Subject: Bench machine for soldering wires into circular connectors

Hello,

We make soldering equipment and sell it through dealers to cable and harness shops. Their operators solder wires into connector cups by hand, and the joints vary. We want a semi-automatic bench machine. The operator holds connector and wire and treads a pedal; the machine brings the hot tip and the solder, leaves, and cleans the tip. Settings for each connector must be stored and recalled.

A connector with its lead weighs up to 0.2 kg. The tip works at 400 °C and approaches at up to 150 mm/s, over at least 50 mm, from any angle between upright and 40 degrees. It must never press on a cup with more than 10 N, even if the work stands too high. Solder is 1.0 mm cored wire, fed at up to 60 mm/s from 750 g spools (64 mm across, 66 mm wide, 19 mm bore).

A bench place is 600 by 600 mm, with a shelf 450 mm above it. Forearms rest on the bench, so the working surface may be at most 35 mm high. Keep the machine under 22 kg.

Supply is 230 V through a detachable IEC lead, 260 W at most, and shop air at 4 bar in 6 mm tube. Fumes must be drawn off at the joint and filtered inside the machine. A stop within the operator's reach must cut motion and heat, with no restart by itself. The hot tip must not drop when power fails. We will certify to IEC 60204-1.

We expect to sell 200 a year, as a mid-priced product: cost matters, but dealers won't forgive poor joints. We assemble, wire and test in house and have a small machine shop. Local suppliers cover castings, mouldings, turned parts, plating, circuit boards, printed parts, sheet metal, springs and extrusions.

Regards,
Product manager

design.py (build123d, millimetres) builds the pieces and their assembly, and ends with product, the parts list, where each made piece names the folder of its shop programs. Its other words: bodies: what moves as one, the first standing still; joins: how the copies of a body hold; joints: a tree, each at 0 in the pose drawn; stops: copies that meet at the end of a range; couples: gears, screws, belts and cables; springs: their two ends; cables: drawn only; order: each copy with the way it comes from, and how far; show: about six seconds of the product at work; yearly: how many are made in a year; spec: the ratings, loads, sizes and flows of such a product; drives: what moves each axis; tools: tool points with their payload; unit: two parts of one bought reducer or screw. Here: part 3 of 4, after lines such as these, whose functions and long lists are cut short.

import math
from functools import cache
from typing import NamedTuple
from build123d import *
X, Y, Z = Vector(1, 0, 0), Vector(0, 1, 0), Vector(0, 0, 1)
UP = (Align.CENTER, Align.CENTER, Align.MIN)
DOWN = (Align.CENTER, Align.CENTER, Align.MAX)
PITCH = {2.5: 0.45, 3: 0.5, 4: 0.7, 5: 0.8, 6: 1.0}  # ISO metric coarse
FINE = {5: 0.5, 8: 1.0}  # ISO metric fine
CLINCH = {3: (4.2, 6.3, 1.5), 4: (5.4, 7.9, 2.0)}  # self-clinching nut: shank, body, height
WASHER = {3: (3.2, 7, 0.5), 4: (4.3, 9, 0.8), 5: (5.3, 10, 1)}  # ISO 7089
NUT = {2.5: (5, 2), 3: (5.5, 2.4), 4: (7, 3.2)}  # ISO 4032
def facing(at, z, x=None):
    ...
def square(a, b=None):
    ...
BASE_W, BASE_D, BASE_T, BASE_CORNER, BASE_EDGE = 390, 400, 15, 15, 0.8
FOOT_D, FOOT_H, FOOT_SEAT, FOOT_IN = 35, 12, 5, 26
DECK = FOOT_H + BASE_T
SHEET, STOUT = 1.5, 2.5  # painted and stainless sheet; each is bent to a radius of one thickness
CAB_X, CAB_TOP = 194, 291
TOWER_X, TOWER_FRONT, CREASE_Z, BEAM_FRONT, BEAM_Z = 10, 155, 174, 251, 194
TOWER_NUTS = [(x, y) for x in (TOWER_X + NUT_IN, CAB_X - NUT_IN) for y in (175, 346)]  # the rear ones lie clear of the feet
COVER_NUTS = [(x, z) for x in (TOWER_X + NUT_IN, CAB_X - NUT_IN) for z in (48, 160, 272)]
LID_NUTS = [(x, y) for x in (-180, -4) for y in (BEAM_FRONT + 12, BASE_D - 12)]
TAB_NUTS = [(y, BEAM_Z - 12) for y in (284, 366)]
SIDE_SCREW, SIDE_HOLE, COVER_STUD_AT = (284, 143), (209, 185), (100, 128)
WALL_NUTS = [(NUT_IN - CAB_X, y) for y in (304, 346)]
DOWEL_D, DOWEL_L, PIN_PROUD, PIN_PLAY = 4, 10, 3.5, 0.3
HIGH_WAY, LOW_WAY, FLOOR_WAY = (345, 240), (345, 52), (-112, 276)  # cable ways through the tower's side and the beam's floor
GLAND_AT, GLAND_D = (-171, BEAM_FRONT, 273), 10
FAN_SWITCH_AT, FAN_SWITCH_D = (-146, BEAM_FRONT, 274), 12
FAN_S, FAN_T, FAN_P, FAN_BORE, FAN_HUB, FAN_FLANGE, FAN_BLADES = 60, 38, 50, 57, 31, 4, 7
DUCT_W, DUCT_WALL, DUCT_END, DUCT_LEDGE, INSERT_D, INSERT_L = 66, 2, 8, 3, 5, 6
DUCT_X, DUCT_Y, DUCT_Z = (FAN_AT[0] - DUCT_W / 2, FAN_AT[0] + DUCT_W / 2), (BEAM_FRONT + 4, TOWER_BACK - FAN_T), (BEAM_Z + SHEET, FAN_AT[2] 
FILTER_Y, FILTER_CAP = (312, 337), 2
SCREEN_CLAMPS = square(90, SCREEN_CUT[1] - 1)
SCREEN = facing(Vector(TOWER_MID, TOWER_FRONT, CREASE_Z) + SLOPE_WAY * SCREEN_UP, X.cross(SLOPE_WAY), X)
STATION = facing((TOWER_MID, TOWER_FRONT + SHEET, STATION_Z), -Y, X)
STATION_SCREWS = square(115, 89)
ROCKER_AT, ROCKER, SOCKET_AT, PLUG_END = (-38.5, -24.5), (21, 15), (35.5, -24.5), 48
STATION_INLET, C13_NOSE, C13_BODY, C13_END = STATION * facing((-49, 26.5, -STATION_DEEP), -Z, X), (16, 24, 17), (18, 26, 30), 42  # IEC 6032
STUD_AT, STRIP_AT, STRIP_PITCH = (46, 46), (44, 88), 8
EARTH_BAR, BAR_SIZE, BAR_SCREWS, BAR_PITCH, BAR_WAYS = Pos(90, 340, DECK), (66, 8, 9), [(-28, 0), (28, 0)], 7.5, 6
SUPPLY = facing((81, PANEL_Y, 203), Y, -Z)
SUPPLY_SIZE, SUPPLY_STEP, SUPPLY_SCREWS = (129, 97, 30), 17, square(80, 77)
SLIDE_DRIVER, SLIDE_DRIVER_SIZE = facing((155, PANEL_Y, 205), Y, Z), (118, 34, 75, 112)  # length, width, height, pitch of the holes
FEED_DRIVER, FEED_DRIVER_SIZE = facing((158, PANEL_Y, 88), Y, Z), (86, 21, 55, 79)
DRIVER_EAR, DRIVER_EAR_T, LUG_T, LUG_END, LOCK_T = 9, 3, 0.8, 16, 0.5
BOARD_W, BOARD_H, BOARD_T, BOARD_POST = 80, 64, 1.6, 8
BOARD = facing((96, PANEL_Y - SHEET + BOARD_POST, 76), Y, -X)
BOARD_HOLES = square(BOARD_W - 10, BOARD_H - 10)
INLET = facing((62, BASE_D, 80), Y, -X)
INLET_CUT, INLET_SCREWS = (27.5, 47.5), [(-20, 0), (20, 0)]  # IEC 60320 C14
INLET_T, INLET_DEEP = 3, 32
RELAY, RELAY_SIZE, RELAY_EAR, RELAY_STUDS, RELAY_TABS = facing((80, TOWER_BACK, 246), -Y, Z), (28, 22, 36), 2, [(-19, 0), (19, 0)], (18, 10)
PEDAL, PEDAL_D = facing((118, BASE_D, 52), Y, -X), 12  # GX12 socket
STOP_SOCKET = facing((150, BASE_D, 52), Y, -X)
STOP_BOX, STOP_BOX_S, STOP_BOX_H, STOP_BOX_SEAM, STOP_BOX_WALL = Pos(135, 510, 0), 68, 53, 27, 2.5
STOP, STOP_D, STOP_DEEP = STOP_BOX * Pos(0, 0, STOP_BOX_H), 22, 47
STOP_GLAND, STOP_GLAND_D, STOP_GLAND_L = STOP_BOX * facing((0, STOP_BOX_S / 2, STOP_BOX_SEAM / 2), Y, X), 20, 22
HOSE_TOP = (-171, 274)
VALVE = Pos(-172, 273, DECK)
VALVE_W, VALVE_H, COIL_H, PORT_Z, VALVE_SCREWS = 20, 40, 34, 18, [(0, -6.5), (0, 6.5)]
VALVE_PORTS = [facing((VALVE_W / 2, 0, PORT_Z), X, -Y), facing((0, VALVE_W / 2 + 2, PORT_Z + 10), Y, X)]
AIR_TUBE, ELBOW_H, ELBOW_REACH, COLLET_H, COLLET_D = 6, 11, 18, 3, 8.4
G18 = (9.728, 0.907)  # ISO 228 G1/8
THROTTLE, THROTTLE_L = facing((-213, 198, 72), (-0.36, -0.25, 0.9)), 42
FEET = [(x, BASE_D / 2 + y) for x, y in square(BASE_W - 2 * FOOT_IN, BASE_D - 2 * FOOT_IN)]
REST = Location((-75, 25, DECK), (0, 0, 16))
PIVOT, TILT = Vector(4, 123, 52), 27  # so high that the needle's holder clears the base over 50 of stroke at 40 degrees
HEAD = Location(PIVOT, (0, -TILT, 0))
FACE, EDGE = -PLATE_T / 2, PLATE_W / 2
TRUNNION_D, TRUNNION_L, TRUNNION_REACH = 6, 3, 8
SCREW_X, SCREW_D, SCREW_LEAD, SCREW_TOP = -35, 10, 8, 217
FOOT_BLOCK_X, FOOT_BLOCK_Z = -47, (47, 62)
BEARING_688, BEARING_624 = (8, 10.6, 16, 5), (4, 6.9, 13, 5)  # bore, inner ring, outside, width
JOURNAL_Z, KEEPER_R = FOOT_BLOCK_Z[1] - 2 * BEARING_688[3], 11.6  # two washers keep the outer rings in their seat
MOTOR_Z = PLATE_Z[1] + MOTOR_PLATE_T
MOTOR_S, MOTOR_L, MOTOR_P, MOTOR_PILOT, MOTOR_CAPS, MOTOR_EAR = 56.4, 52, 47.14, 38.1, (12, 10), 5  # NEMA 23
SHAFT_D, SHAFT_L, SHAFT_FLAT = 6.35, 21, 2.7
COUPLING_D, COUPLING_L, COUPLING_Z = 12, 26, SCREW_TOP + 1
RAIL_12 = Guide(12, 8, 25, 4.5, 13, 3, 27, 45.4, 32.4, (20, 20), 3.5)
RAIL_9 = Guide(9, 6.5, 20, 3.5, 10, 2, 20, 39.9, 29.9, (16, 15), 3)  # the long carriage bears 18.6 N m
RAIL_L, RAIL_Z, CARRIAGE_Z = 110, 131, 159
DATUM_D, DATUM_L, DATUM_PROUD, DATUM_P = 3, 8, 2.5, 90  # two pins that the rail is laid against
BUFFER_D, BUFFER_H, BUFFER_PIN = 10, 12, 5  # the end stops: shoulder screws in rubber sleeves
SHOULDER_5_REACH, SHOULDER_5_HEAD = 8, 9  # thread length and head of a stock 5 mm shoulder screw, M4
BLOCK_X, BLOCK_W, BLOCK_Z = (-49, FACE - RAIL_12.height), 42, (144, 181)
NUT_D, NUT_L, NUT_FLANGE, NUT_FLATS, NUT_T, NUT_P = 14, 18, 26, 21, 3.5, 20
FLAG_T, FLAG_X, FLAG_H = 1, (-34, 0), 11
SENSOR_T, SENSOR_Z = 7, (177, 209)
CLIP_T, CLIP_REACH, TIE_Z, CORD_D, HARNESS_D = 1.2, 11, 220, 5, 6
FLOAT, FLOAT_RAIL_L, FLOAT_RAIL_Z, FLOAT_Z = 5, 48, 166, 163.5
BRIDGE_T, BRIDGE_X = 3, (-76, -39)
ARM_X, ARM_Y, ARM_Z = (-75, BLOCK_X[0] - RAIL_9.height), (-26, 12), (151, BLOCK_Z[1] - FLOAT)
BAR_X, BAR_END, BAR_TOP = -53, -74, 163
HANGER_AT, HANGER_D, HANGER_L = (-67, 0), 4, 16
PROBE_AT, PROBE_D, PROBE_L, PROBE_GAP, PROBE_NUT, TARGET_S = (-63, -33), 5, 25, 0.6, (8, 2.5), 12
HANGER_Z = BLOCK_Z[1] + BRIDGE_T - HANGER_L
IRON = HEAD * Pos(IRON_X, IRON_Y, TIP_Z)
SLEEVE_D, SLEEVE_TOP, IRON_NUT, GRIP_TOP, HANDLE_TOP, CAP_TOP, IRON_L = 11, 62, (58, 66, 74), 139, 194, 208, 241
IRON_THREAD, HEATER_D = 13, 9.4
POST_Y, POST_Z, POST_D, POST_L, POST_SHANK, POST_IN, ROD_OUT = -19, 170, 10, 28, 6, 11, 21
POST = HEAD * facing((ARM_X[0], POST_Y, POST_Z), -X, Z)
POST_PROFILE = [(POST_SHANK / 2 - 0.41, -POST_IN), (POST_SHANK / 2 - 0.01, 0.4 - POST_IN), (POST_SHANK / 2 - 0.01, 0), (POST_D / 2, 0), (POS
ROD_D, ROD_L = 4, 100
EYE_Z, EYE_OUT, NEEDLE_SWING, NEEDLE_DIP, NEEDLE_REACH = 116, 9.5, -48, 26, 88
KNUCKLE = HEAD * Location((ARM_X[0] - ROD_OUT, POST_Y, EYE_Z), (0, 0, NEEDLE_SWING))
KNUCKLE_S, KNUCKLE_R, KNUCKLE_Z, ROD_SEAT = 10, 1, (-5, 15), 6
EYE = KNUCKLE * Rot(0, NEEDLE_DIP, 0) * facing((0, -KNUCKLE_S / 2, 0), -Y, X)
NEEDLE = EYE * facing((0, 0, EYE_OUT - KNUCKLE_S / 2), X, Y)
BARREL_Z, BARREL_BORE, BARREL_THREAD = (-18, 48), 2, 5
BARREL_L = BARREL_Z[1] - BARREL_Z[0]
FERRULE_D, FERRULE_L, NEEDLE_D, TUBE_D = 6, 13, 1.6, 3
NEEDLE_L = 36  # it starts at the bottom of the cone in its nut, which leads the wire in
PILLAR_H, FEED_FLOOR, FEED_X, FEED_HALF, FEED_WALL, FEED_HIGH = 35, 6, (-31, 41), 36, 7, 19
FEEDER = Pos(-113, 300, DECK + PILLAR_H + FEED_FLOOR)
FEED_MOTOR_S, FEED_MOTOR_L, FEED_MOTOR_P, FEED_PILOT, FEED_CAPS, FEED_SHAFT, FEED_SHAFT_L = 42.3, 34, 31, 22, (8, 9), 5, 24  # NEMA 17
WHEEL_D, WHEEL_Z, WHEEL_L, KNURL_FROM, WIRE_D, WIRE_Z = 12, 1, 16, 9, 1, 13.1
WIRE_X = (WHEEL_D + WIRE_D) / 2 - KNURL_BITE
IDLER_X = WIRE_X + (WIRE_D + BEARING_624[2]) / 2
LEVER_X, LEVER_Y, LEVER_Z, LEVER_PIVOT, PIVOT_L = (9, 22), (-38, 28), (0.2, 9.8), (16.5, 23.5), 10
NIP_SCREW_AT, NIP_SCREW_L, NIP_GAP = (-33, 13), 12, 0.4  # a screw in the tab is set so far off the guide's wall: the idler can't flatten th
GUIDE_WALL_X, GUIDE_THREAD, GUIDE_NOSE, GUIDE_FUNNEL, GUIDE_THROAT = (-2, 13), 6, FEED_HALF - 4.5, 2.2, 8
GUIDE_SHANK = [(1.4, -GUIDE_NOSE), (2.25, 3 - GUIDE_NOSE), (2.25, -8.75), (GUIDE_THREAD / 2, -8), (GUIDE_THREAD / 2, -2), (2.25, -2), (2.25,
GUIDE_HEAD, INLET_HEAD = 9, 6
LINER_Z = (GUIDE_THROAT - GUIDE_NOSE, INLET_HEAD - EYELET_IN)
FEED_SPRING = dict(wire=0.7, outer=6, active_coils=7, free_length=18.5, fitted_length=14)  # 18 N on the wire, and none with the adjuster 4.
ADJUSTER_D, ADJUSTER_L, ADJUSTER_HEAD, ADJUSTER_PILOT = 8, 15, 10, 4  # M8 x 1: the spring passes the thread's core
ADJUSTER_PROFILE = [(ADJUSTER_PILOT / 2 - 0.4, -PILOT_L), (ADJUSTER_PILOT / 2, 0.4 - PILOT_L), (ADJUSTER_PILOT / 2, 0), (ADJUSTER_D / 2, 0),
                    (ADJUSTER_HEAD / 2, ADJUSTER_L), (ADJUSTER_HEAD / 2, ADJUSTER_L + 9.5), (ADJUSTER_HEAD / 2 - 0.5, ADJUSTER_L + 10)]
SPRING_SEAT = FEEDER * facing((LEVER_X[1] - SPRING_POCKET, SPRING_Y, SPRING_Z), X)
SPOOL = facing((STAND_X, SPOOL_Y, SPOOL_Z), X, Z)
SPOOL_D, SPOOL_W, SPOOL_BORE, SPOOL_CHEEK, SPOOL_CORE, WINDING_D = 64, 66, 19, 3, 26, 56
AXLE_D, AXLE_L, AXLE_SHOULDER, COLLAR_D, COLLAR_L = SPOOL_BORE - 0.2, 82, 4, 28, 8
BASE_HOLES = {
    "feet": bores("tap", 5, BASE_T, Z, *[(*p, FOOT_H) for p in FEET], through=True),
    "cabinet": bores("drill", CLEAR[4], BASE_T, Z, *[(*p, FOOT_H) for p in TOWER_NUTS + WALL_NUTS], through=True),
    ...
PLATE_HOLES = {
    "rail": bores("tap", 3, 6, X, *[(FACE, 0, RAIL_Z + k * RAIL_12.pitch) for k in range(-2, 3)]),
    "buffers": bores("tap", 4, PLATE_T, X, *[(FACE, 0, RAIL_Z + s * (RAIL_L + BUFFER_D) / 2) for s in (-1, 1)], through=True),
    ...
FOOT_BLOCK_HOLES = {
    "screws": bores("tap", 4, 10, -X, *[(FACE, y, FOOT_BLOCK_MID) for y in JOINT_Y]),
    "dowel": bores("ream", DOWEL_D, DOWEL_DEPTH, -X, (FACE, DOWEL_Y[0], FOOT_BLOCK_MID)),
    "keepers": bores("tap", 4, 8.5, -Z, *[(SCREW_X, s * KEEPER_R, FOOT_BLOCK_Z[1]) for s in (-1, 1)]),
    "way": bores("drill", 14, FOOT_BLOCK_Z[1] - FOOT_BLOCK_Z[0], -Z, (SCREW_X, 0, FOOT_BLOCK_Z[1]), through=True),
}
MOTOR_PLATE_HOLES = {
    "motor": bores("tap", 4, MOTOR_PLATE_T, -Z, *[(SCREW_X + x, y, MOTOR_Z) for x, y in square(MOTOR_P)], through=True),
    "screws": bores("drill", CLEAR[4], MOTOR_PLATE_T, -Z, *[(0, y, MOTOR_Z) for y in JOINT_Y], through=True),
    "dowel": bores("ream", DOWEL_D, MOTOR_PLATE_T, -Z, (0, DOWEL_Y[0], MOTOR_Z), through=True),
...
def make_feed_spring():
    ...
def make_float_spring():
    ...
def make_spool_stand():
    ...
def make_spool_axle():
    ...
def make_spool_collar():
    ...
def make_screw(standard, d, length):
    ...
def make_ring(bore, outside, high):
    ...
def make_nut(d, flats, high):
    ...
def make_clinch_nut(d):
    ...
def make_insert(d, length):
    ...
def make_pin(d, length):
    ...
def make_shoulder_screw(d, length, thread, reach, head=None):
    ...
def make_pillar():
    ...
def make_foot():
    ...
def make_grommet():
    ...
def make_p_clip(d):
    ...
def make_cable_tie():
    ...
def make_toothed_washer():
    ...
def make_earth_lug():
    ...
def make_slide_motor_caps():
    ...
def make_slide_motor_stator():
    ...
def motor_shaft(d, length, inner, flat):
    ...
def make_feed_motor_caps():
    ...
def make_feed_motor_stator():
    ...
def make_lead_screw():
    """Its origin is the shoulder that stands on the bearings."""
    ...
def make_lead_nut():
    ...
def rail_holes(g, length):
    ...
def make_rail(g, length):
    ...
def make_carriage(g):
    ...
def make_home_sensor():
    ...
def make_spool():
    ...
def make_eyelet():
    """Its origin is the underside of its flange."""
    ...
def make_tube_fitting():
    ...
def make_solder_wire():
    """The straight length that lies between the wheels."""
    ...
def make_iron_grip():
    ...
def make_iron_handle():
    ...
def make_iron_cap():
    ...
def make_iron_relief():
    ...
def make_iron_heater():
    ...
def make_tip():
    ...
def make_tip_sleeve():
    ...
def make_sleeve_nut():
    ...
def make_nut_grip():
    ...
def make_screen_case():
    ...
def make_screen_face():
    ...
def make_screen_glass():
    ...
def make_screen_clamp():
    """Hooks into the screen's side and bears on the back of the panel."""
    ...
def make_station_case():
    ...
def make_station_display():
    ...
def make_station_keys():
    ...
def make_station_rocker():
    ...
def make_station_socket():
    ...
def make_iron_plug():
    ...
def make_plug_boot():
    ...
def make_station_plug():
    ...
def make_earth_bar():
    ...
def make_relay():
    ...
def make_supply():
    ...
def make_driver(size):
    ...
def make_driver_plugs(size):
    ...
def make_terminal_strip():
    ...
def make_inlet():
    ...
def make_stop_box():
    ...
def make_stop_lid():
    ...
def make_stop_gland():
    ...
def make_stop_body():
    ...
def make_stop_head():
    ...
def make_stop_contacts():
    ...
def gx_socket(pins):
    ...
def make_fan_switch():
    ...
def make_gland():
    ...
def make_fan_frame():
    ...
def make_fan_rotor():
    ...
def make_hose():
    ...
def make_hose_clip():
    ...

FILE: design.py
def make_filter():
    """It is lifted out by its cap when the beam's lid is off."""
    across = inset(DUCT_X, DUCT_WALL)
    with BuildPart() as cartridge:
        span(oblong(across, FILTER_Y), "z", (DUCT_Z[0] + DUCT_WALL, DUCT_Z[1]))
        span(oblong(DUCT_X, inset(FILTER_Y, -DUCT_LEDGE), 2), "z", (DUCT_Z[1], DUCT_Z[1] + FILTER_CAP))
        span(oblong(inset(across, 20), inset(FILTER_Y, 11)), "z", (DUCT_Z[1], DUCT_Z[1] + 12))
    return cartridge.part


def make_valve_body():
    with BuildPart() as body:
        Box(VALVE_W, VALVE_W + 4, VALVE_H, align=UP)
        with Locations(*VALVE_PORTS):
            Cylinder(G18[0] / 2, 7, align=DOWN, mode=Mode.SUBTRACT)
        with Locations(*VALVE_SCREWS):
            Cylinder(1.5, 7, align=UP, mode=Mode.SUBTRACT)
    return body.part


def make_valve_coil():
    with BuildPart() as solenoid:
        span(oblong((-VALVE_W / 2, VALVE_W / 2), (-VALVE_W / 2 - 2, VALVE_W / 2 + 2), 3), "z", (VALVE_H, VALVE_H + COIL_H - 4))
        Cylinder(5.5, VALVE_H + COIL_H, align=UP)
        Box(VALVE_W, VALVE_W, VALVE_H, align=UP, mode=Mode.SUBTRACT)
        span(oblong((-8, 8), (VALVE_W / 2, VALVE_W / 2 + 18), 2), "z", (VALVE_H + 6, VALVE_H + 24))
    return solenoid.part


@cache
def make_elbow(thread, deep):
    """A push-in elbow for 6 mm tube: the thread points to -z and the tube goes in from +x."""
    with BuildPart() as elbow:
        Cylinder(thread / 2, deep, align=DOWN)
        hexagon(11, 0, 4)
        turn([(5.4, 4), (5.4, ELBOW_H + 5.6, 3), (1, ELBOW_H + 5.6)])
        with Locations(facing((0, 0, ELBOW_H), X)):
            Cylinder(5.2, ELBOW_REACH, align=UP)
            Cylinder(1.25, 6, align=UP, mode=Mode.SUBTRACT)
            with Locations((0, 0, ELBOW_REACH)):
                CounterBoreHole(AIR_TUBE / 2, COLLET_D / 2, COLLET_H, 13)
        with Locations((0, 0, -deep)):
            Cylinder(1.3, deep + ELBOW_H + 2, align=UP, mode=Mode.SUBTRACT)
    return elbow.part


def make_air_inlet():
    """A straight push-in fitting for 6 mm tube."""
    with BuildPart() as fitting:
        turn([(G18[0] / 2, -6), (G18[0] / 2, 0), (5.4, 0), (5.4, ELBOW_REACH)])
        hexagon(12, 0, 8)
        with Locations((0, 0, ELBOW_REACH)):
            CounterBoreHole(AIR_TUBE / 2, COLLET_D / 2, COLLET_H, 13)
        Hole(2)
    return fitting.part


@cache
def make_collet():
    with BuildPart() as collet:
        spin((AIR_TUBE / 2, -COLLET_H), (COLLET_D / 2, -COLLET_H), (COLLET_D / 2, 1.5), (5.8, 1.5), (5.8, COLLET_H), (AIR_TUBE / 2, COLLET_H))
    return collet.part


def make_throttle():
    with BuildPart() as throttle:
        turn(sleeve_profile(13, THROTTLE_L - 2 * COLLET_H, 0.8))
        with Locations((0, 0, THROTTLE_L / 2 - COLLET_H)):
            Box(22, 11, 20)
            with Locations(facing((0, 0, 0), X)):
                Cylinder(6, 14, align=UP)
            with Locations(*[facing((-7.5, 0, z), Y) for z in (-6, 6)]):
                Cylinder(1.6, 14, mode=Mode.SUBTRACT)
        Hole(AIR_TUBE / 2)
        with Locations(Pos(0, 0, THROTTLE_L - 2 * COLLET_H), Rot(180, 0, 0)):
            Cylinder(COLLET_D / 2, COLLET_H, align=DOWN, mode=Mode.SUBTRACT)
    return throttle.part


def make_throttle_knob():
    with BuildPart() as knob:
        hexagon(8, 0, 2.5)
        turn([(2, 2.5), (2, 6), (4.2, 6), (4.2, 12, 0.6), (1, 12)])
    return knob.part


# ================================================================ where the copies sit
def seats(frame, holes, lift=0):
    """A place over each bore with z pointing out of it; a counterbore's seat is its floor."""
    return [frame * facing(b.at + b.way * ((b.sink[1] if b.sink else 0) - lift), -b.way) for b in holes]


def behind(places, depth):
    """The same places from the far side of a wall."""
    return [p * Pos(0, 0, -depth) * Rot(180, 0, 0) for p in places]


WORLD = Location()
RAIL = HEAD * facing((FACE, 0, RAIL_Z), -X, Z)
CARRIAGE = RAIL * Pos(CARRIAGE_Z - RAIL_Z, 0)
BUFFERS = seats(HEAD, PLATE_HOLES["buffers"])
FLOAT_RAIL = HEAD * facing((BLOCK_X[0], 0, FLOAT_RAIL_Z), -X, Z)
FLOAT_CARRIAGE = FLOAT_RAIL * Pos(FLOAT_Z - FLOAT_RAIL_Z, 0)
MOTOR = HEAD * facing((SCREW_X, 0, MOTOR_Z), -Z, -X)
COUPLING = HEAD * Pos(SCREW_X, 0, COUPLING_Z)
JOURNAL = HEAD * Pos(SCREW_X, 0, JOURNAL_Z)
BEARINGS = [JOURNAL * Pos(0, 0, k * BEARING_688[3]) for k in range(2)]
HANGER = HEAD * Pos(*HANGER_AT, HANGER_Z)
PROBE = HEAD * Pos(*PROBE_AT, BLOCK_Z[0] + PROBE_GAP)
PROBE_NUTS = [HEAD * Pos(*PROBE_AT, BAR_TOP), HEAD * facing((*PROBE_AT, ARM_Z[0]), -Z)]
JET_ELBOW = HEAD * facing(AIR_HOLES["port"][0].at, -X, Y)
ROD = KNUCKLE * Pos(0, 0, ROD_SEAT)
NEEDLE_NUT = NEEDLE * Pos(0, 0, BARREL_Z[1] - BARREL_THREAD + 1)
FERRULE = NEEDLE * Pos(0, 0, BARREL_Z[0] + BARREL_THREAD - 1) * Rot(180, 0, 0)
FEED_MOTOR = FEEDER * Pos(0, 0, -FEED_FLOOR)
WHEEL = FEEDER * Pos(0, 0, WHEEL_Z)
IDLER = FEEDER * Pos(IDLER_X, 0, WIRE_Z - BEARING_624[3] / 2)
WIRE = FEEDER * facing((WIRE_X, 0, WIRE_Z), Y)
GUIDES = [FEEDER * facing(b.at, -b.way, Z) for b in FEED_BODY_HOLES["guides"]]
COLLAR = SPOOL * Pos(0, 0, AXLE_SHOULDER + SPOOL_W + 0.2)
ELBOW_MOUTH = facing((ELBOW_REACH, 0, ELBOW_H), X)
VALVE_OUT, VALVE_IN = [VALVE * p for p in VALVE_PORTS]
THROTTLE_BODY = THROTTLE * Pos(0, 0, COLLET_H - THROTTLE_L / 2)
THROTTLE_ENDS = [THROTTLE * Rot(a, 0, 0) * Pos(0, 0, THROTTLE_L / 2 - COLLET_H) for a in (0, 180)]
GLAND, FAN_SWITCH = facing(GLAND_AT, -Y, X), facing(FAN_SWITCH_AT, -Y, X)
CLIPS = [HEAD * facing(b.at, X, Y * s) for b, s in zip(PLATE_HOLES["clips"], (-1, 1))]
STUD = on_panel(*STUD_AT)
EARTH_STUDS = [STUD, TOWER_STUD, COVER_STUD]
LUGS = [p * Pos(0, 0, LOCK_T) for p in EARTH_STUDS]  # each has one lead, and lies on a toothed washer that bites bare steel
RELAY_SEATS = [RELAY * Pos(p) for p in RELAY_STUDS]
STOP_PLUG = STOP_SOCKET * Pos(0, 0, -1)
GROMMETS = [facing((TOWER_X, *p), -X) for p in (HIGH_WAY, LOW_WAY)] + [facing((*FLOOR_WAY, BEAM_Z), -Z)]
SIDE_SEAT = facing((TOWER_X, *SIDE_SCREW), -X)
COVER_SEATS = [facing((x, BASE_D, z), Y) for x, z in COVER_NUTS]
TAB_SEATS = [facing((TOWER_X - SHEET, *p), -X) for p in TAB_NUTS]
LID_SEATS = [Pos(*p, CAB_TOP) for p in LID_NUTS]
FAN_SEATS = behind([FAN * Pos(p) for p in square(FAN_P)], SHEET)
POST_LOCK, POST_GRIP = ARM_HOLES["lock"], POST_Y - ARM_Y[0] - POST_PROFILE[1][0]

# Standard parts by name: the standard, its thread or diameter, its length, and a seat for each copy.
# Set screws, shoulder screws, the journal, idler and contact plate screws and the needle nut go in with thread locker
STANDARD = {
    "Foot screw": ("ISO4762", 5, 16, seats(WORLD, BASE_HOLES["feet"], FOOT_SEAT)),
    "Cabinet screw": ("ISO7380", 4, 20, seats(WORLD, BASE_HOLES["cabinet"])),
    "Valve screw": ("ISO7380", 3, 20, seats(WORLD, BASE_HOLES["valve"])),
    "Chassis screw": ("ISO7380", 4, 8, seats(WORLD, BASE_HOLES["chassis"], SHEET)),
    "Bracket screw": ("ISO4762", 4, 10, seats(WORLD, BASE_HOLES["bracket"], STOUT)),
    "Stand screw": ("ISO4762", 4, 10, seats(WORLD, BASE_HOLES["stand"], STOUT)),
    "Rest screw": ("ISO4762", 4, 10, seats(WORLD, BASE_HOLES["rest"], STOUT)),
    "Tower nut": ("CLINCH", 4, 0, [Pos(*p, DECK + SHEET) for p in TOWER_NUTS] + behind(COVER_SEATS + TAB_SEATS, 2 * SHEET) + behind([SIDE_SEAT], SHEET)),
    "Bay nut": ("CLINCH", 4, 0, [Pos(*p, DECK + SHEET) for p in WALL_NUTS] + behind(LID_SEATS, 2 * SHEET)),
    "Base dowel": ("ISO2338", DOWEL_D, DOWEL_L, seats(WORLD, BASE_HOLES["pins"], PIN_PROUD - DOWEL_L)),
    "Cover screw": ("ISO7380", 4, 8, COVER_SEATS),
    "Beam screw": ("ISO4762", 4, 8, TAB_SEATS),
    "Lid screw": ("ISO7380", 4, 8, LID_SEATS),
    "Side screw": ("ISO4762", 4, 8, [SIDE_SEAT]),
    "Earth screw": ("ISO4762", 4, 16, seats(WORLD, BASE_HOLES["earth"], BAR_SIZE[2])),
    "Earth stud": ("STUD", 4, 12, [p * Pos(0, 0, -SHEET) for p in EARTH_STUDS]),
    "Earth nut": ("ISO4032", 4, 0, [p * Pos(0, 0, LUG_T) for p in LUGS]),
    "Relay stud": ("STUD", 3, 8, [p * Pos(0, 0, -SHEET) for p in RELAY_SEATS]),
    "Relay nut": ("ISO4032", 3, 0, [p * Pos(0, 0, RELAY_EAR) for p in RELAY_SEATS]),
    "Station screw": ("ISO7380", 3, 8, [STATION * Pos(*p, SHEET) for p in STATION_SCREWS]),
    "Supply screw": ("ISO7380", 3, 4, behind([SUPPLY * Pos(p) for p in SUPPLY_SCREWS], SHEET)),
    "Driver nut": ("CLINCH", 3, 0, behind(DRIVER_AT, SHEET)),
    "Driver screw": ("ISO4762", 3, 8, [p * Pos(0, 0, DRIVER_EAR_T) for p in DRIVER_AT]),
    "Board standoff": ("STANDOFF", 3, BOARD_POST, [BOARD * Pos(*p, -BOARD_POST) for p in BOARD_HOLES]),
    "Board screw": ("ISO7380", 3, 6, [BOARD * Pos(*p, BOARD_T) for p in BOARD_HOLES]),
    "Strip screw": ("ISO7380", 2.5, 8, [p * Pos(0, 0, 2.5) for p in STRIP_SCREWS]),
    "Strip nut": ("ISO4032", 2.5, 0, behind(STRIP_SCREWS, SHEET)),
    "Inlet screw": ("ISO10642", 3, 10, [INLET * Pos(*p, INLET_T) for p in INLET_SCREWS]),
    "Inlet nut": ("ISO4032", 3, 0, behind([INLET * Pos(p) for p in INLET_SCREWS], SHEET)),
    "Fan screw": ("ISO4762", 4, 45, FAN_SEATS),
    "Fan insert": ("INSERT", 4, INSERT_L, [p * Pos(0, 0, -SHEET - FAN_T) for p in FAN_SEATS]),
    "Tilt washer": ("ISO7089", 5, 0, seats(HEAD, PLATE_HOLES["clamp"], STOUT)),
    "Tilt screw": ("ISO4762", 5, 12, seats(HEAD, PLATE_HOLES["clamp"], STOUT + WASHER[5][2])),
    "Rail screw": ("ISO4762", 3, 8, [RAIL * p * Pos(0, 0, -RAIL_12.sink) for p in rail_holes(RAIL_12, RAIL_L)]),
    "Dowel": ("ISO2338", DOWEL_D, DOWEL_L, seats(HEAD, PLATE_HOLES["foot dowel"] + PLATE_HOLES["top dowel"], -5.5)),
    "Datum pin": ("ISO2338", DATUM_D, DATUM_L, seats(HEAD, PLATE_HOLES["datum"], DATUM_PROUD - DATUM_L)),
    "Foot block screw": ("ISO4762", 4, 16, seats(HEAD, PLATE_HOLES["foot"])),

    "Motor plate screw": ("ISO4762", 4, 12, seats(HEAD, MOTOR_PLATE_HOLES["screws"])),
    "Motor screw": ("ISO4762", 4, 10, seats(HEAD, MOTOR_PLATE_HOLES["motor"], MOTOR_EAR)),
    "Sensor screw": ("ISO4762", 3, 12, seats(HEAD, PLATE_HOLES["sensor"], SENSOR_T)),
    "Clip screw": ("ISO7380", 4, 8, seats(HEAD, PLATE_HOLES["clips"], 2 * CLIP_T)),
    "Coupling screw": ("ISO4026", 3, 3, seats(COUPLING, COUPLING_HOLES["set"], SHAFT_FLAT + 3 - COUPLING_D / 2)),
    "Keeper washer": ("ISO7089", 4, 0, seats(HEAD, FOOT_BLOCK_HOLES["keepers"])),
    "Keeper screw": ("ISO7380", 4, 8, seats(HEAD, FOOT_BLOCK_HOLES["keepers"], WASHER[4][2])),
    "Journal washer": ("ISO7089", 5, 0, behind([JOURNAL], 0)),
    "Journal screw": ("ISO7380", 5, 8, behind([JOURNAL], WASHER[5][2])),
    "Carriage screw": ("ISO4762", 3, 25, seats(HEAD, BLOCK_HOLES["carriage"])),
    "Nut screw": ("ISO4762", 3, 8, seats(HEAD, BLOCK_HOLES["flange"], NUT_T)),
    "Flag screw": ("ISO7380", 3, 5, seats(HEAD, BLOCK_HOLES["flag"], FLAG_T)),
    "Float rail screw": ("ISO4762", 3, 8, [FLOAT_RAIL * p * Pos(0, 0, -RAIL_9.sink) for p in rail_holes(RAIL_9, FLOAT_RAIL_L)]),
    "Bridge screw": ("ISO4762", 3, 8, seats(HEAD, BLOCK_HOLES["bridge"], BRIDGE_T)),
    "Arm screw": ("ISO4762", 3, 12, seats(HEAD, ARM_HOLES["carriage"])),
    "Target screw": ("ISO7380", 3, 6, seats(HEAD, BLOCK_HOLES["target"], SHEET)),
    "Saddle screw": ("ISO4762", 4, 35, seats(HEAD, SADDLE_HOLES["stack"])),
    "Cap screw": ("ISO4762", 4, 16, seats(HEAD, CAP_HOLES["screws"])),
    "Post screw": ("ISO4762", 3, 6, seats(HEAD, POST_LOCK, 6 - POST_GRIP)),
    "Rod screw": ("ISO4762", 3, 6, seats(POST, POST_HOLES["lock"], 6 - (POST_L - ROD_OUT - ROD_D / 2))),
    "Knuckle screw": ("ISO4026", 3, 3, seats(KNUCKLE, KNUCKLE_HOLES["lock"])),
    "Eye washer": ("ISO7089", 3, 0, behind(seats(KNUCKLE, KNUCKLE_HOLES["eye"]), KNUCKLE_S)),
    "Eye screw": ("ISO4762", 3, 5, behind(seats(KNUCKLE, KNUCKLE_HOLES["eye"]), KNUCKLE_S + WASHER[3][2])),
    "Barrel screw": ("ISO4762", 3, 6, seats(EYE, EYE_HOLES["lock"], 6 - EYE_HOLES["lock"][0].depth + ROD_D / 2)),
    "Feed motor screw": ("ISO4762", 3, 6, seats(FEEDER, FEED_BODY_HOLES["motor"])),
    "Pillar screw": ("ISO4762", 4, 12, seats(FEEDER, FEED_BODY_HOLES["pillars"])),
    "Wheel screw": ("ISO4026", 3, 4, seats(WHEEL, WHEEL_HOLES["set"])),
    "Nip screw": ("ISO4026", 3, NIP_SCREW_L, seats(FEEDER, LEVER_HOLES["stop"], GUIDE_WALL_X[1] + NIP_GAP + NIP_SCREW_L - LEVER_X[1])),
    "Nip nut": ("ISO4032", 3, 0, seats(FEEDER, LEVER_HOLES["stop"])),
    "Idler washer": ("ISO7089", 4, 0, [IDLER * Pos(0, 0, -WASHER[4][2])]),
    "Idler screw": ("ISO4762", 4, 12, [IDLER * Pos(0, 0, BEARING_624[3])]),
    "Axle screw": ("ISO4762", 5, 12, seats(SPOOL, AXLE_HOLES["screw"], STOUT)),
    "Collar screw": ("ISO4762", 4, 6, seats(COLLAR, COLLAR_HOLES["set"], 6 - (COLLAR_D - AXLE_D) / 2)),
}


def fitted(name):
    standard, d, length, places = STANDARD[name]
    if standard == "ISO7089":
        part = make_ring(*WASHER[d])
    elif standard == "ISO4032":
        part = make_nut(d, *NUT[d])
    elif standard == "CLINCH":
        part = make_clinch_nut(d)
    elif standard == "STANDOFF":
        part = make_ring(d, CLINCH[d][0], length)
    elif standard == "INSERT":
        part = make_insert(d, length)
    elif standard in ("STUD", "ISO2338"):
        part = make_pin(d, length)
    else:
        part = make_screw(standard, d, length)
    return [place * part for place in places]


if __name__ == "__main__":
    assembly = Compound(children=[
        WORLD * make_base(),  # Base-1
        *[Pos(*p, FOOT_H) * make_foot() for p in FEET],  # Foot
        WORLD * make_tower_front(),  # Tower front-1
        WORLD * make_tower_left(),  # Tower left side-1
        WORLD * make_tower_right(),  # Tower right side-1
        WORLD * make_rear_cover(),  # Rear cover-1
        WORLD * make_beam(),  # Beam-1
        WORLD * make_bay_wall(),  # Bay wall-1
        WORLD * make_lid(),  # Lid-1
        Pos(*HOSE_TOP, BEAM_Z) * make_spigot(),  # Hose spigot-1
        WORLD * make_hose(),  # Fume hose-1
        Pos(*HOSE_TOP, BEAM_Z - 7) * make_hose_clip(),  # Hose clip-1
        *[p * make_grommet() for p in GROMMETS],  # Grommet
        WORLD * make_filter_box(),  # Filter box-1
        WORLD * make_filter(),  # Filter-1
        FAN * make_fan_frame(),  # Fan frame-1
        FAN * make_fan_rotor(),  # Fan rotor-1
        FAN_SWITCH * make_fan_switch(),  # Fan switch-1
        behind([FAN_SWITCH], SHEET)[0] * make_nut(FAN_SWITCH_D, 14, 2.5),  # Fan switch nut-1
        GLAND * make_gland(),  # Harness gland-1
        behind([GLAND], SHEET)[0] * make_nut(GLAND_D, 13, 2.5),  # Gland nut-1
        SCREEN * make_screen_case(),  # Touchscreen case-1
        SCREEN * make_screen_face(),  # Touchscreen face-1
        SCREEN * make_screen_glass(),  # Touchscreen glass-1
        *[SCREEN * Pos(x, y) * Rot(0, 0, 180 * (y < 0)) * make_screen_clamp() for x, y in SCREEN_CLAMPS],  # Screen clamp
        WORLD * make_station_shelf(),  # Station shelf-1
        STATION * make_station_case(),  # Station case-1
        STATION * make_station_display(),  # Station display-1
        STATION * make_station_keys(),  # Station keys-1
        STATION * make_station_rocker(),  # Station switch-1
        STATION * Pos(SOCKET_AT) * make_station_socket(),  # Station socket-1
        STATION * Pos(SOCKET_AT) * make_iron_plug(),  # Iron plug-1
        STATION * Pos(SOCKET_AT) * make_plug_boot(),  # Plug boot-1
        STATION_INLET * make_station_plug(),  # Station plug-1
        WORLD * make_electrical_plate(),  # Electrical plate-1
        SUPPLY * make_supply(),  # Power supply-1
        SLIDE_DRIVER * make_driver(SLIDE_DRIVER_SIZE),  # Slide driver-1
        SLIDE_DRIVER * make_driver_plugs(SLIDE_DRIVER_SIZE),  # Slide driver terminals-1
        FEED_DRIVER * make_driver(FEED_DRIVER_SIZE),  # Feed driver-1
        FEED_DRIVER * make_driver_plugs(FEED_DRIVER_SIZE),  # Feed driver terminals-1
        BOARD * make_board(),  # Distribution board-1
        STRIP * make_terminal_strip(),  # Terminal strip-1
        *[p * make_earth_lug() for p in LUGS],  # Earth lug
        *[p * make_toothed_washer() for p in EARTH_STUDS],  # Lock washer
        EARTH_BAR * make_earth_bar(),  # Earth bar-1
        RELAY * make_relay(),  # Heater relay-1
        INLET * make_inlet(),  # Mains inlet-1
        STOP_BOX * make_stop_box(),  # Stop box-1
        STOP_BOX * make_stop_lid(),  # Stop box lid-1
        STOP_GLAND * make_stop_gland(),  # Stop box gland-1
        STOP * make_stop_body(),  # Stop button body-1
        STOP * make_stop_head(),  # Stop button head-1
        STOP * make_stop_contacts(),  # Stop contacts-1
        STOP_SOCKET * gx_socket(4),  # Stop socket-1
        STOP_SOCKET * make_nut(PEDAL_D, 15, 2),  # Stop socket nut-1
        STOP_PLUG * make_iron_plug(),  # Stop plug-1
        STOP_PLUG * make_plug_boot(),  # Stop plug boot-1
        PEDAL * gx_socket(2),  # Pedal socket-1
        PEDAL * make_nut(PEDAL_D, 15, 2),  # Pedal socket nut-1
        VALVE * make_valve_body(),  # Valve body-1
        VALVE * make_valve_coil(),  # Valve coil-1
        VALVE_OUT * make_elbow(G18[0], 6),  # Valve elbow-1
        VALVE_OUT * ELBOW_MOUTH * make_collet(),  # Elbow collet-1
        VALVE_IN * make_air_inlet(),  # Air inlet-1
        VALVE_IN * Pos(0, 0, ELBOW_REACH) * make_collet(),  # Inlet collet-1
        THROTTLE_BODY * make_throttle(),  # Throttle-1
        THROTTLE * facing((14, 0, 0), X) * make_throttle_knob(),  # Throttle knob-1
        *[p * make_collet() for p in THROTTLE_ENDS],  # Throttle collet
        REST * make_rest(),  # Rest-1
        Pos(PIVOT) * make_front_cheek(),  # Front cheek-1
        Pos(PIVOT) * make_rear_cheek(),  # Rear cheek-1
        *[p * make_shoulder_screw(TRUNNION_D, TRUNNION_L, 5, TRUNNION_REACH) for p in seats(HEAD, PLATE_HOLES["pivot"])],  # Pivot screw
        HEAD * make_slide_plate(),  # Slide plate-1
        HEAD * make_foot_block(),  # Foot block-1
        HEAD * make_motor_plate(),  # Motor plate-1
        MOTOR * make_slide_motor_caps(),  # Slide motor caps-1
        MOTOR * make_slide_motor_stator(),  # Slide motor stator-1
        MOTOR * motor_shaft(SHAFT_D, SHAFT_L, MOTOR_CAPS[0] - 0.1, SHAFT_FLAT),  # Slide motor shaft-1
        COUPLING * make_coupling(),  # Coupling-1
        HEAD * Pos(SCREW_X, 0, FOOT_BLOCK_Z[1]) * make_lead_screw(),  # Lead screw-1
        HEAD * Pos(SCREW_X, 0, BLOCK_Z[1]) * make_lead_nut(),  # Lead nut-1
        *[p * make_ring(*BEARING_688[:2], BEARING_688[3]) for p in BEARINGS],  # Screw bearing inner
        *[p * make_ring(BEARING_688[1] + 0.1, *BEARING_688[2:]) for p in BEARINGS],  # Screw bearing outer
        RAIL * make_rail(RAIL_12, RAIL_L),  # Slide rail-1
        CARRIAGE * make_carriage(RAIL_12),  # Slide carriage-1
        *[p * make_ring(BUFFER_PIN, BUFFER_D, BUFFER_H) for p in BUFFERS],  # Buffer
        *[p * make_shoulder_screw(BUFFER_PIN, BUFFER_H, 4, SHOULDER_5_REACH, SHOULDER_5_HEAD) for p in BUFFERS],  # Buffer screw
        HEAD * make_home_sensor(),  # Home sensor-1
        CLIPS[0] * make_p_clip(CORD_D),  # Cord clip-1
        CLIPS[1] * make_p_clip(HARNESS_D),  # Harness clip-1
        HEAD * make_cable_tie(),  # Cable tie-1
        HEAD * make_nut_block(),  # Nut block-1
        HEAD * make_flag(),  # Home flag-1
        HEAD * make_bridge(),  # Float bridge-1
        HEAD * make_contact_plate(),  # Contact plate-1
        PROBE * make_pin(PROBE_D, PROBE_L),  # Contact sensor-1
        *[p * make_nut(PROBE_D, *PROBE_NUT) for p in PROBE_NUTS],  # Contact sensor nut
        FLOAT_RAIL * make_rail(RAIL_9, FLOAT_RAIL_L),  # Float rail-1
        FLOAT_CARRIAGE * make_carriage(RAIL_9),  # Float carriage-1
        HANGER * make_shoulder_screw(HANGER_D, HANGER_L, 3, 7),  # Hanger screw-1
        HANGER * make_float_spring(),  # Float spring-1
        HEAD * make_arm(),  # Iron arm-1
        HEAD * make_saddle(),  # Iron saddle-1
        HEAD * make_clamp_cap(),  # Clamp cap-1
        HEAD * make_air_block(),  # Air block-1
        HEAD * make_air_jet(),  # Air jet-1
        JET_ELBOW * make_elbow(5, 4),  # Jet elbow-1
        JET_ELBOW * ELBOW_MOUTH * make_collet(),  # Jet collet-1
        IRON * make_iron_grip(),  # Iron grip-1
        IRON * make_iron_handle(),  # Iron handle-1
        IRON * make_iron_cap(),  # Iron end cap-1
        IRON * make_iron_relief(),  # Iron cord guard-1
        IRON * make_iron_heater(),  # Iron heater-1
        IRON * make_tip(),  # Soldering tip-1
        IRON * make_tip_sleeve(),  # Tip sleeve-1
        IRON * make_sleeve_nut(),  # Sleeve nut-1
        IRON * make_nut_grip(),  # Sleeve nut grip-1
        POST * make_post(),  # Needle post-1
        ROD * make_drop_rod(),  # Drop rod-1
        KNUCKLE * make_knuckle(),  # Knuckle-1
        EYE * make_eye(),  # Needle eye-1
        NEEDLE * Pos(0, 0, BARREL_Z[0]) * make_barrel(),  # Needle barrel-1
        NEEDLE_NUT * make_needle_nut(),  # Needle nut-1
        FERRULE * make_ferrule(),  # Tube ferrule-1
        NEEDLE * Pos(0, 0, NEEDLE_REACH - NEEDLE_L) * make_ring(WIRE_D + 0.2, NEEDLE_D, NEEDLE_L),  # Solder needle-1
        *[Pos(b.at) * make_pillar() for b in BASE_HOLES["pillars"]],  # Pillar
        FEEDER * make_feeder_body(),  # Feeder body-1
        FEED_MOTOR * make_feed_motor_caps(),  # Feed motor caps-1
        FEED_MOTOR * make_feed_motor_stator(),  # Feed motor stator-1
        FEED_MOTOR * motor_shaft(FEED_SHAFT, FEED_SHAFT_L, FEED_CAPS[0] - 0.1, FEED_SHAFT / 2 - 0.5),  # Feed motor shaft-1
        WHEEL * make_feed_wheel(),  # Feed wheel-1
        FEEDER * make_lever(),  # Idler lever-1
        FEEDER * Pos(LEVER_PIVOT) * make_shoulder_screw(4.97, PIVOT_L, 4, SHOULDER_5_REACH, SHOULDER_5_HEAD),  # Lever pivot-1
        IDLER * make_ring(*BEARING_624[:2], BEARING_624[3]),  # Idler bearing inner-1
        IDLER * make_ring(BEARING_624[1] + 0.1, *BEARING_624[2:]),  # Idler bearing outer-1
        SPRING_SEAT * make_feed_spring(),  # Feed spring-1
        SPRING_SEAT * Pos(0, 0, FEED_SPRING["fitted_length"]) * make_adjuster(),  # Pressure adjuster-1
        GUIDES[0] * make_wire_guide(),  # Wire guide-1
        GUIDES[0] * Pos(0, 0, GUIDE_HEAD) * make_tube_fitting(),  # Tube fitting-1
        GUIDES[1] * make_inlet_guide(),  # Inlet guide-1
        GUIDES[1] * Pos(0, 0, LINER_Z[0]) * make_ring(TUBE_D / 2, TUBE_D, LINER_Z[1] - LINER_Z[0]),  # Inlet liner-1
        GUIDES[1] * Pos(0, 0, INLET_HEAD) * make_eyelet(),  # Inlet eyelet-1
        WORLD * make_spool_stand(),  # Spool stand-1
        SPOOL * make_spool_axle(),  # Spool axle-1
        SPOOL * Pos(0, 0, AXLE_SHOULDER + 0.1) * make_spool(),  # Spool-1
        SPOOL * Pos(0, 0, AXLE_SHOULDER + 0.1 + SPOOL_CHEEK) * make_ring(SPOOL_CORE, WINDING_D, SPOOL_W - 2 * SPOOL_CHEEK),  # Solder winding-1
        WIRE * make_solder_wire(),  # Solder wire-1
        COLLAR * make_spool_collar(),  # Spool collar-1
        *fitted("Foot screw"),  # Foot screw
        *fitted("Cabinet screw"),  # Cabinet screw
        *fitted("Valve screw"),  # Valve screw
        *fitted("Chassis screw"),  # Chassis screw
        *fitted("Bracket screw"),  # Bracket screw
        *fitted("Stand screw"),  # Stand screw
        *fitted("Rest screw"),  # Rest screw
        *fitted("Tower nut"),  # Tower nut
        *fitted("Bay nut"),  # Bay nut
        *fitted("Base dowel"),  # Base dowel
        *fitted("Cover screw"),  # Cover screw
        *fitted("Beam screw"),  # Beam screw
        *fitted("Lid screw"),  # Lid screw
        *fitted("Side screw"),  # Side screw
        *fitted("Earth screw"),  # Earth screw
        *fitted("Earth stud"),  # Earth stud
        *fitted("Earth nut"),  # Earth nut
        *fitted("Relay stud"),  # Relay stud
        *fitted("Relay nut"),  # Relay nut
        *fitted("Station screw"),  # Station screw
        *fitted("Supply screw"),  # Supply screw
        *fitted("Driver nut"),  # Driver nut
        *fitted("Driver screw"),  # Driver screw
        *fitted("Board standoff"),  # Board standoff
        *fitted("Board screw"),  # Board screw
        *fitted("Strip screw"),  # Strip screw
        *fitted("Strip nut"),  # Strip nut
        *fitted("Inlet screw"),  # Inlet screw
        *fitted("Inlet nut"),  # Inlet nut
        *fitted("Fan screw"),  # Fan screw
        *fitted("Fan insert"),  # Fan insert
        *fitted("Tilt washer"),  # Tilt washer
        *fitted("Tilt screw"),  # Tilt screw
        *fitted("Rail screw"),  # Rail screw
        *fitted("Dowel"),  # Dowel
        *fitted("Datum pin"),  # Datum pin
        *fitted("Foot block screw"),  # Foot block screw
        *fitted("Motor plate screw"),  # Motor plate screw
        *fitted("Motor screw"),  # Motor screw
        *fitted("Sensor screw"),  # Sensor screw
        *fitted("Clip screw"),  # Clip screw
        *fitted("Coupling screw"),  # Coupling screw
        *fitted("Keeper washer"),  # Keeper washer
        *fitted("Keeper screw"),  # Keeper screw
        *fitted("Journal washer"),  # Journal washer
        *fitted("Journal screw"),  # Journal screw
        *fitted("Carriage screw"),  # Carriage screw
        *fitted("Nut screw"),  # Nut screw
        *fitted("Flag screw"),  # Flag screw
        *fitted("Float rail screw"),  # Float rail screw
        *fitted("Bridge screw"),  # Bridge screw
        *fitted("Arm screw"),  # Arm screw
        *fitted("Target screw"),  # Target screw
        *fitted("Saddle screw"),  # Saddle screw
        *fitted("Cap screw"),  # Cap screw
        *fitted("Post screw"),  # Post screw
        *fitted("Rod screw"),  # Rod screw
        *fitted("Knuckle screw"),  # Knuckle screw
        *fitted("Eye washer"),  # Eye washer
        *fitted("Eye screw"),  # Eye screw
        *fitted("Barrel screw"),  # Barrel screw
        *fitted("Feed motor screw"),  # Feed motor screw
        *fitted("Pillar screw"),  # Pillar screw
        *fitted("Wheel screw"),  # Wheel screw
        *fitted("Nip screw"),  # Nip screw
        *fitted("Nip nut"),  # Nip nut
        *fitted("Idler washer"),  # Idler washer
        *fitted("Idler screw"),  # Idler screw
        *fitted("Axle screw"),  # Axle screw
        *fitted("Collar screw"),  # Collar screw
    ])


# ================================================================ the product
WHITE, ALLOY, STEEL, BLACK = "#e8e7e2 paint", "aluminium", "stainless steel", "black plastic"
AL, DC01, DX51, SS304, SS303 = "aluminium 6061-T6", "steel DC01", "galvanised steel DX51D", "stainless steel 304", "stainless steel 303"
DOWNHILL, FRONT = -HEAD.z_axis.direction, -Y
OUT, UPHILL = -HEAD.x_axis.direction, HEAD.z_axis.direction
OFF_PINS = Z * (PIN_PROUD + 0.5)


def point(frame, *at):
    return (frame * Pos(*at)).position


def axis(frame):
    return frame.z_axis.direction


def made(folder, material, finish, **more):
    return {"folder": folder, "material": material, "finish": finish, **more}


def bought(name, material, finish, grams, *threads, **more):
    return {"bought": name, "material": material, "finish": finish, "grams": grams, **({"threads": list(threads)} if threads else {}), **more}


def male(d, low, high, pitch=0, at=(0, 0)):
    return {"male": True, "d": d, "pitch": pitch or PITCH[d], "from": [*at, low], "to": [*at, high]}


def female(*args, **more):
    return {**male(*args, **more), "male": False}


def tapped(holes):
    return [{"male": False, "d": b.d, "pitch": b.pitch, "from": b.at, "to": b.at + b.way * b.depth} for b in holes]


def standard_name(standard, d, length, _):
    return f"{standard} {d}x{length}" if standard == "ISO2338" else f"{standard} M{d}" + f"x{length}" * bool(length)


SLIDE_MOTOR = "NEMA 23 stepper motor 56 x 52, 1.0 N m, 2.8 A, 24 V, D shaft 6.35"
FEED_MOTOR_NAME = "NEMA 17 stepper motor 42 x 34, 0.26 N m, 1.2 A, 24 V, D shaft 5"
SCREW_SET = "lead screw 10 x 8 with flanged anti-backlash nut, ends machined"
GUIDE_12, GUIDE_9 = "profile rail and carriage miniature 12, long, 110 long", f"profile rail and carriage miniature 9, long, {FLOAT_RAIL_L} long"
TOUCHSCREEN = "touchscreen controller 4.3 inch, 24 V 6 W, 8 inputs, 8 transistor outputs, two step and direction axes"
SOLDER_STATION = "high-frequency soldering station 230 V 150 W, panel type, with thermostat, thermal fuse and GX12-7 socket"
HANDPIECE = "induction soldering handpiece 36 V 150 W with thermocouple"
SLIDE_DRIVE, FEED_DRIVE = "stepper driver 24 V 4.2 A", "stepper driver 24 V 2 A"
FAN_NAME = "high-pressure axial fan with brushless motor 60 x 60 x 38, 24 V 12 W, 100 m3/h, 400 Pa"
STOP_NAME, STOP_PLUG_NAME = "emergency stop station 68 x 68, latching 40 mm head, two break contacts 24 V 3 A", "GX12 plug, four pins, with boot"
VALVE_NAME, ELBOW_NAME, JET_ELBOW_NAME = "solenoid valve 2/2, G1/8, 24 V 3 W, closed at rest", "push-in elbow G1/8, 6 mm tube", "push-in elbow M5, 6 mm tube"
INLET_NAME, THROTTLE_NAME, PLUG_NAME = "push-in fitting G1/8, 6 mm tube", "in-line air throttle, 6 mm push-in", "GX12 plug, seven pins, with boot"
SPOOL_NAME, NUT_NAME = "spool of cored solder wire 1.0 mm, 750 g", "handpiece nut M13 x 1 with grip ring"

PIECES = {
    "Base": made("base", AL, WHITE),
    "Tower front": made("tower_front", DC01, WHITE),
    "Tower left side": made("tower_left", DC01, WHITE),
    "Tower right side": made("tower_right", DC01, WHITE),
    "Rear cover": made("rear_cover", DC01, WHITE),
    "Beam": made("beam", DC01, WHITE),
    "Bay wall": made("bay_wall", DC01, WHITE),
    "Lid": made("lid", DC01, WHITE),
    "Hose spigot": made("spigot", "mild steel S235", WHITE),
    "Filter box": made("filter_box", "PA12", "dark grey plastic"),
    "Station shelf": made("station_shelf", DX51, "zinc steel"),
    "Electrical plate": made("electrical_plate", DX51, "zinc steel"),
    "Distribution board": made("board", "FR4", "green plastic"),
    "Rest": made("rest", SS304, STEEL),
    "Front cheek": made("front_cheek", SS304, STEEL),
    "Rear cheek": made("rear_cheek", SS304, STEEL),
    "Slide plate": made("slide_plate", AL, ALLOY),
    "Foot block": made("foot_block", AL, ALLOY),
    "Motor plate": made("motor_plate", AL, ALLOY),
    "Coupling": made("coupling", SS303, STEEL),
    "Nut block": made("nut_block", AL, ALLOY),
    "Home flag": made("flag", SS304, STEEL),
    "Float bridge": made("bridge", SS304, STEEL),
    "Contact plate": made("contact_plate", DC01, "zinc steel"),
    "Float spring": made("float_spring", "spring steel", STEEL),
    "Iron arm": made("arm", AL, ALLOY),
    "Iron saddle": made("saddle", AL, ALLOY),
    "Clamp cap": made("clamp_cap", AL, ALLOY),
    "Air block": made("air_block", AL, "black anodised aluminium"),
    "Air jet": made("air_jet", SS304, STEEL),
    "Needle post": made("post", SS303, STEEL),
    "Drop rod": made("drop_rod", SS303, STEEL),
    "Knuckle": made("knuckle", SS303, STEEL),
    "Needle eye": made("eye", SS303, STEEL),
    "Needle barrel": made("barrel", SS303, STEEL, threads=[male(ROD_D, 0, BARREL_THREAD), male(ROD_D, BARREL_L, BARREL_L - BARREL_THREAD)]),
    "Needle nut": made("needle_nut", SS303, STEEL, threads=tapped(FERRULE_THREAD)),
    "Tube ferrule": made("ferrule", SS303, STEEL, threads=tapped(FERRULE_THREAD)),  # medium thread lock holds the tube ferrule on the needle barrel
    "Feeder body": made("feeder_body", AL, ALLOY, threads=tapped(FEED_BODY_HOLES["guides"] + FEED_BODY_HOLES["adjuster"])),
    "Feed wheel": made("feed_wheel", "steel C45", "blackened steel"),
    "Idler lever": made("lever", AL, ALLOY),
    "Feed spring": made("feed_spring", "spring steel", STEEL),
    "Pressure adjuster": made("adjuster", SS303, STEEL, threads=[male(ADJUSTER_D, 0, ADJUSTER_PROFILE[4][1], FINE[ADJUSTER_D])]),
    "Wire guide": made("wire_guide", "brass C360", "brass", threads=[male(GUIDE_THREAD, GUIDE_SHANK[3][1], GUIDE_SHANK[4][1])]),
    "Inlet guide": made("inlet_guide", "brass C360", "brass", threads=[male(GUIDE_THREAD, GUIDE_SHANK[3][1], GUIDE_SHANK[4][1])]),
    "Spool stand": made("spool_stand", SS304, STEEL),
    "Spool axle": made("spool_axle", AL, ALLOY),
    "Spool collar": made("spool_collar", AL, ALLOY),

    "Foot": bought("rubber foot 35 x 12 with a steel insert for an M5 screw", "rubber", "black rubber", 12),
    "Fume hose": bought("corrugated hose 36 mm with cuff, 290 long", "PVC", "#8f9094 plastic", 45, flexible=True),
    "Hose clip": bought("worm-drive hose clip 25 to 40", "stainless steel", STEEL, 5),

    "Grommet": bought("rubber grommet for a 16 mm hole, 16 x 12, 1.5 mm panel", "rubber", "black rubber", 1.4, flexible=True),
    "Filter": bought("fume filter cartridge 62 x 65 x 25, pleated particle layer and activated carbon, with a foam rim", "foam", "#2b2d31 plastic", 25),
    "Fan frame": bought(FAN_NAME, "PBT-GF30", BLACK, 72),
    "Fan rotor": bought(FAN_NAME, "PBT-GF30", "dark grey plastic", 48),
    "Fan switch": bought("latching push switch 12 mm, 24 V 1 A", "brass", "chrome", 10, male(FAN_SWITCH_D, 0, -10, 0.75)),
    "Fan switch nut": bought("panel nut M12 x 0.75", "brass", "chrome", 1, female(FAN_SWITCH_D, 0, 2.5, 0.75)),
    "Harness gland": bought("brass cable gland M10 for 3 to 6 mm", "brass", "chrome", 6, male(GLAND_D, 0, -7, 1)),
    "Gland nut": bought("panel nut M10 x 1", "brass", "chrome", 1, female(GLAND_D, 0, 2.5, 1)),
    "Touchscreen case": bought(TOUCHSCREEN, "PC-ABS", "#1d1e21 plastic", 250),
    "Touchscreen face": bought(TOUCHSCREEN, "PET", "#5c616a plastic", 15),
    "Touchscreen glass": bought(TOUCHSCREEN, "glass", "#6c727e plastic", 45),
    "Screen clamp": bought("panel clamp of the touchscreen", "steel", "zinc steel", 4),
    "Station case": bought(SOLDER_STATION, "steel", "#d3d5d4 paint", 1950, *[female(3, 0, -8, at=p) for p in STATION_SCREWS]),
    "Station display": bought(SOLDER_STATION, "acrylic", "#4b1016 plastic", 0.4),
    "Station keys": bought(SOLDER_STATION, "ABS", "#2f86b4 plastic", 2),
    "Station switch": bought(SOLDER_STATION, "PA6", BLACK, 5),
    "Station socket": bought(SOLDER_STATION, "brass", "chrome", 8, male(PEDAL_D, 3, 10, 1)),
    "Iron plug": bought(PLUG_NAME, "zinc", "chrome", 14, female(PEDAL_D, 4, 10, 1)),
    "Plug boot": bought(PLUG_NAME, "PVC", BLACK, 1),
    "Station plug": bought("IEC C13 plug with cord, 230 V 10 A", "PVC", BLACK, 25),
    "Power supply": bought("enclosed power supply 230 V to 24 V 108 W, 4.5 A, 129 x 97 x 30", "aluminium", ALLOY, 340, *[female(3, 0, 3, at=p) for p in SUPPLY_SCREWS]),
    "Slide driver": bought(SLIDE_DRIVE, "aluminium", "black anodised aluminium", 220),
    "Slide driver terminals": bought(SLIDE_DRIVE, "PA6", "green plastic", 18),
    "Feed driver": bought(FEED_DRIVE, "aluminium", "black anodised aluminium", 90),
    "Feed driver terminals": bought(FEED_DRIVE, "PA6", "green plastic", 12),
    "Terminal strip": bought("screw terminal strip, three poles, 230 V 10 A", "PA6", "white plastic", 6),
    "Earth lug": bought("ring terminal M4, 1.5 mm2", "copper", "tin", 0.8),
    "Lock washer": bought("toothed lock washer DIN 6797 A 4.3", "steel", "zinc steel", 0.12),
    "Earth bar": bought("brass earth bar 8 x 9, six ways, 6 mm2", "brass", "brass", 35),
    "Heater relay": bought("flange relay, coil 24 V 0.9 W, make contact 230 V 16 A, push-on tabs", "PBT-GF30", BLACK, 35),
    "Mains inlet": bought("IEC C14 inlet with switch and fuse, 230 V 3.15 A", "PA6", BLACK, 24),
    "Stop box": bought(STOP_NAME, "PC", "grey plastic", 36),
    "Stop box lid": bought(STOP_NAME, "PC", "yellow plastic", 28),
    "Stop box gland": bought(STOP_NAME, "PA6", BLACK, 8),
    "Stop button body": bought(STOP_NAME, "PA6", BLACK, 14, male(STOP_D, 0, -12, 1)),
    "Stop button head": bought(STOP_NAME, "PA6", "red plastic", 12),
    "Stop contacts": bought(STOP_NAME, "PA6", "dark grey plastic", 28, female(STOP_D, -SHEET, -13, 1)),
    "Stop socket": bought("GX12 panel socket, four pins, 24 V", "zinc", "chrome", 6, male(PEDAL_D, -SHEET, 9, 1)),
    "Stop socket nut": bought("panel nut M12 x 1", "brass", "chrome", 1, female(PEDAL_D, 0, 2, 1)),
    "Stop plug": bought(STOP_PLUG_NAME, "zinc", "chrome", 14, female(PEDAL_D, 4, 10, 1)),
    "Stop plug boot": bought(STOP_PLUG_NAME, "PVC", BLACK, 1),
    "Pedal socket": bought("GX12 panel socket, two pins, 24 V", "zinc", "chrome", 6, male(PEDAL_D, -SHEET, 9, 1)),
    "Pedal socket nut": bought("panel nut M12 x 1", "brass", "chrome", 1, female(PEDAL_D, 0, 2, 1)),
    "Valve body": bought(VALVE_NAME, "aluminium", ALLOY, 45, *[female(3, 0, 7, at=p) for p in VALVE_SCREWS],
                         *[{"male": False, "d": G18[0], "pitch": G18[1], "from": p.position, "to": point(p, 0, 0, -7)} for p in VALVE_PORTS]),
    "Valve coil": bought(VALVE_NAME, "PA6", BLACK, 55),
    "Valve elbow": bought(ELBOW_NAME, "PBT-GF30", BLACK, 11, male(G18[0], 0, -6, G18[1])),
    "Elbow collet": bought(ELBOW_NAME, "acetal", "#2458c5 plastic", 0.3),
    "Air inlet": bought(INLET_NAME, "brass", "chrome", 10, male(G18[0], 0, -6, G18[1])),
    "Inlet collet": bought(INLET_NAME, "acetal", "#2458c5 plastic", 0.3),
    "Throttle": bought(THROTTLE_NAME, "PBT-GF30", BLACK, 16),
    "Throttle knob": bought(THROTTLE_NAME, "brass", "chrome", 4),
    "Throttle collet": bought(THROTTLE_NAME, "acetal", "#2458c5 plastic", 0.3),
    "Slide motor caps": bought(SLIDE_MOTOR, "aluminium", ALLOY, 130),
    "Slide motor stator": bought(SLIDE_MOTOR, "steel", "black paint", 510),
    "Slide motor shaft": bought(SLIDE_MOTOR, "steel", STEEL, 8),
    "Lead screw": bought(SCREW_SET, "stainless steel", STEEL, 90, female(5, JOURNAL_Z - FOOT_BLOCK_Z[1] + 0.2, JOURNAL_Z - FOOT_BLOCK_Z[1] + 9.2)),
    "Lead nut": bought(SCREW_SET, "acetal", "#d9d5c7 plastic", 4),
    "Screw bearing inner": {"bought": "BEARING 688"},
    "Screw bearing outer": {"bought": "BEARING 688"},
    "Slide rail": bought(GUIDE_12, "steel", STEEL, 70),
    "Slide carriage": bought(GUIDE_12, "steel", STEEL, 54, *[female(3, RAIL_12.height, RAIL_12.height - RAIL_12.deep, at=p) for p in square(*RAIL_12.holes)]),
    "Float rail": bought(GUIDE_9, "steel", STEEL, 18),
    "Float carriage": bought(GUIDE_9, "steel", STEEL, 26, *[female(3, RAIL_9.height, RAIL_9.height - RAIL_9.deep, at=p) for p in square(*RAIL_9.holes)]),
    "Buffer": bought("rubber sleeve 10 x 5 x 12, 90 Shore A", "rubber", "black rubber", 0.9),
    "Buffer screw": bought("shoulder screw 5 x 12, M4, class 12.9", "steel", "blackened steel", 4.3, male(4, 0, -SHOULDER_5_REACH)),
    "Home sensor": bought("slotted photo sensor 24 V 20 mA, NPN", "PBT-GF30", BLACK, 4),
    "Contact sensor": bought("inductive proximity sensor M5 x 0.5, flush, 1.5 mm on steel, 24 V 10 mA, NPN", "stainless steel", STEEL, 3, male(PROBE_D, 0, PROBE_L, FINE[PROBE_D])),
    "Contact sensor nut": bought("thin nut M5 x 0.5", "brass", "chrome", 0.6, female(PROBE_D, 0, PROBE_NUT[1], FINE[PROBE_D])),
    "Cord clip": bought("nylon P-clip 5 mm, 10 wide, M4", "PA6", BLACK, 0.6, flexible=True),
    "Harness clip": bought("nylon P-clip 6 mm, 10 wide, M4", "PA6", "white plastic", 0.7, flexible=True),
    "Cable tie": bought("cable tie 3 x 150", "PA6", "white plastic", 0.5, flexible=True),
    "Pivot screw": bought("shoulder screw 6 x 3, M5", "stainless steel", STEEL, 4, male(5, 0, -TRUNNION_REACH)),
    "Hanger screw": bought("shoulder screw 4 x 16, M3", "stainless steel", STEEL, 2.7, male(3, 0, -7)),
    "Lever pivot": bought("shoulder screw 5 x 10, M4", "stainless steel", STEEL, 4, male(4, 0, -SHOULDER_5_REACH)),
    "Jet elbow": bought(JET_ELBOW_NAME, "PBT-GF30", BLACK, 5, male(5, 0, -4)),
    "Jet collet": bought(JET_ELBOW_NAME, "acetal", BLACK, 0.3),
    "Iron grip": bought(HANDPIECE, "phenolic", "#26272b plastic", 16, male(IRON_THREAD, SLEEVE_TOP, IRON_NUT[2], 1)),
    "Iron handle": bought(HANDPIECE, "TPE", "#4d525e plastic", 10),
    "Iron end cap": bought(HANDPIECE, "PA6", "#2f9c9a plastic", 3),
    "Iron cord guard": bought(HANDPIECE, "PVC", "#2b2d31 plastic", 2),
    "Iron heater": bought(HANDPIECE, "stainless steel", STEEL, 18),
    "Soldering tip": bought("soldering tip for the induction handpiece, 1.2 point, copper core in a magnetic jacket, 300 um of iron, tinned point", "copper", "chrome", 7),
    "Tip sleeve": bought("handpiece tip sleeve 11 x 47", "stainless steel", STEEL, 11),
    "Sleeve nut": bought(NUT_NAME, "brass", "chrome", 6, female(IRON_THREAD, SLEEVE_TOP, IRON_NUT[2], 1)),
    "Sleeve nut grip": bought(NUT_NAME, "phenolic", BLACK, 1.5),
    "Solder needle": bought(f"stainless needle tube 1.6 x 1.2, {NEEDLE_L} long", "stainless steel", STEEL, 0.3),
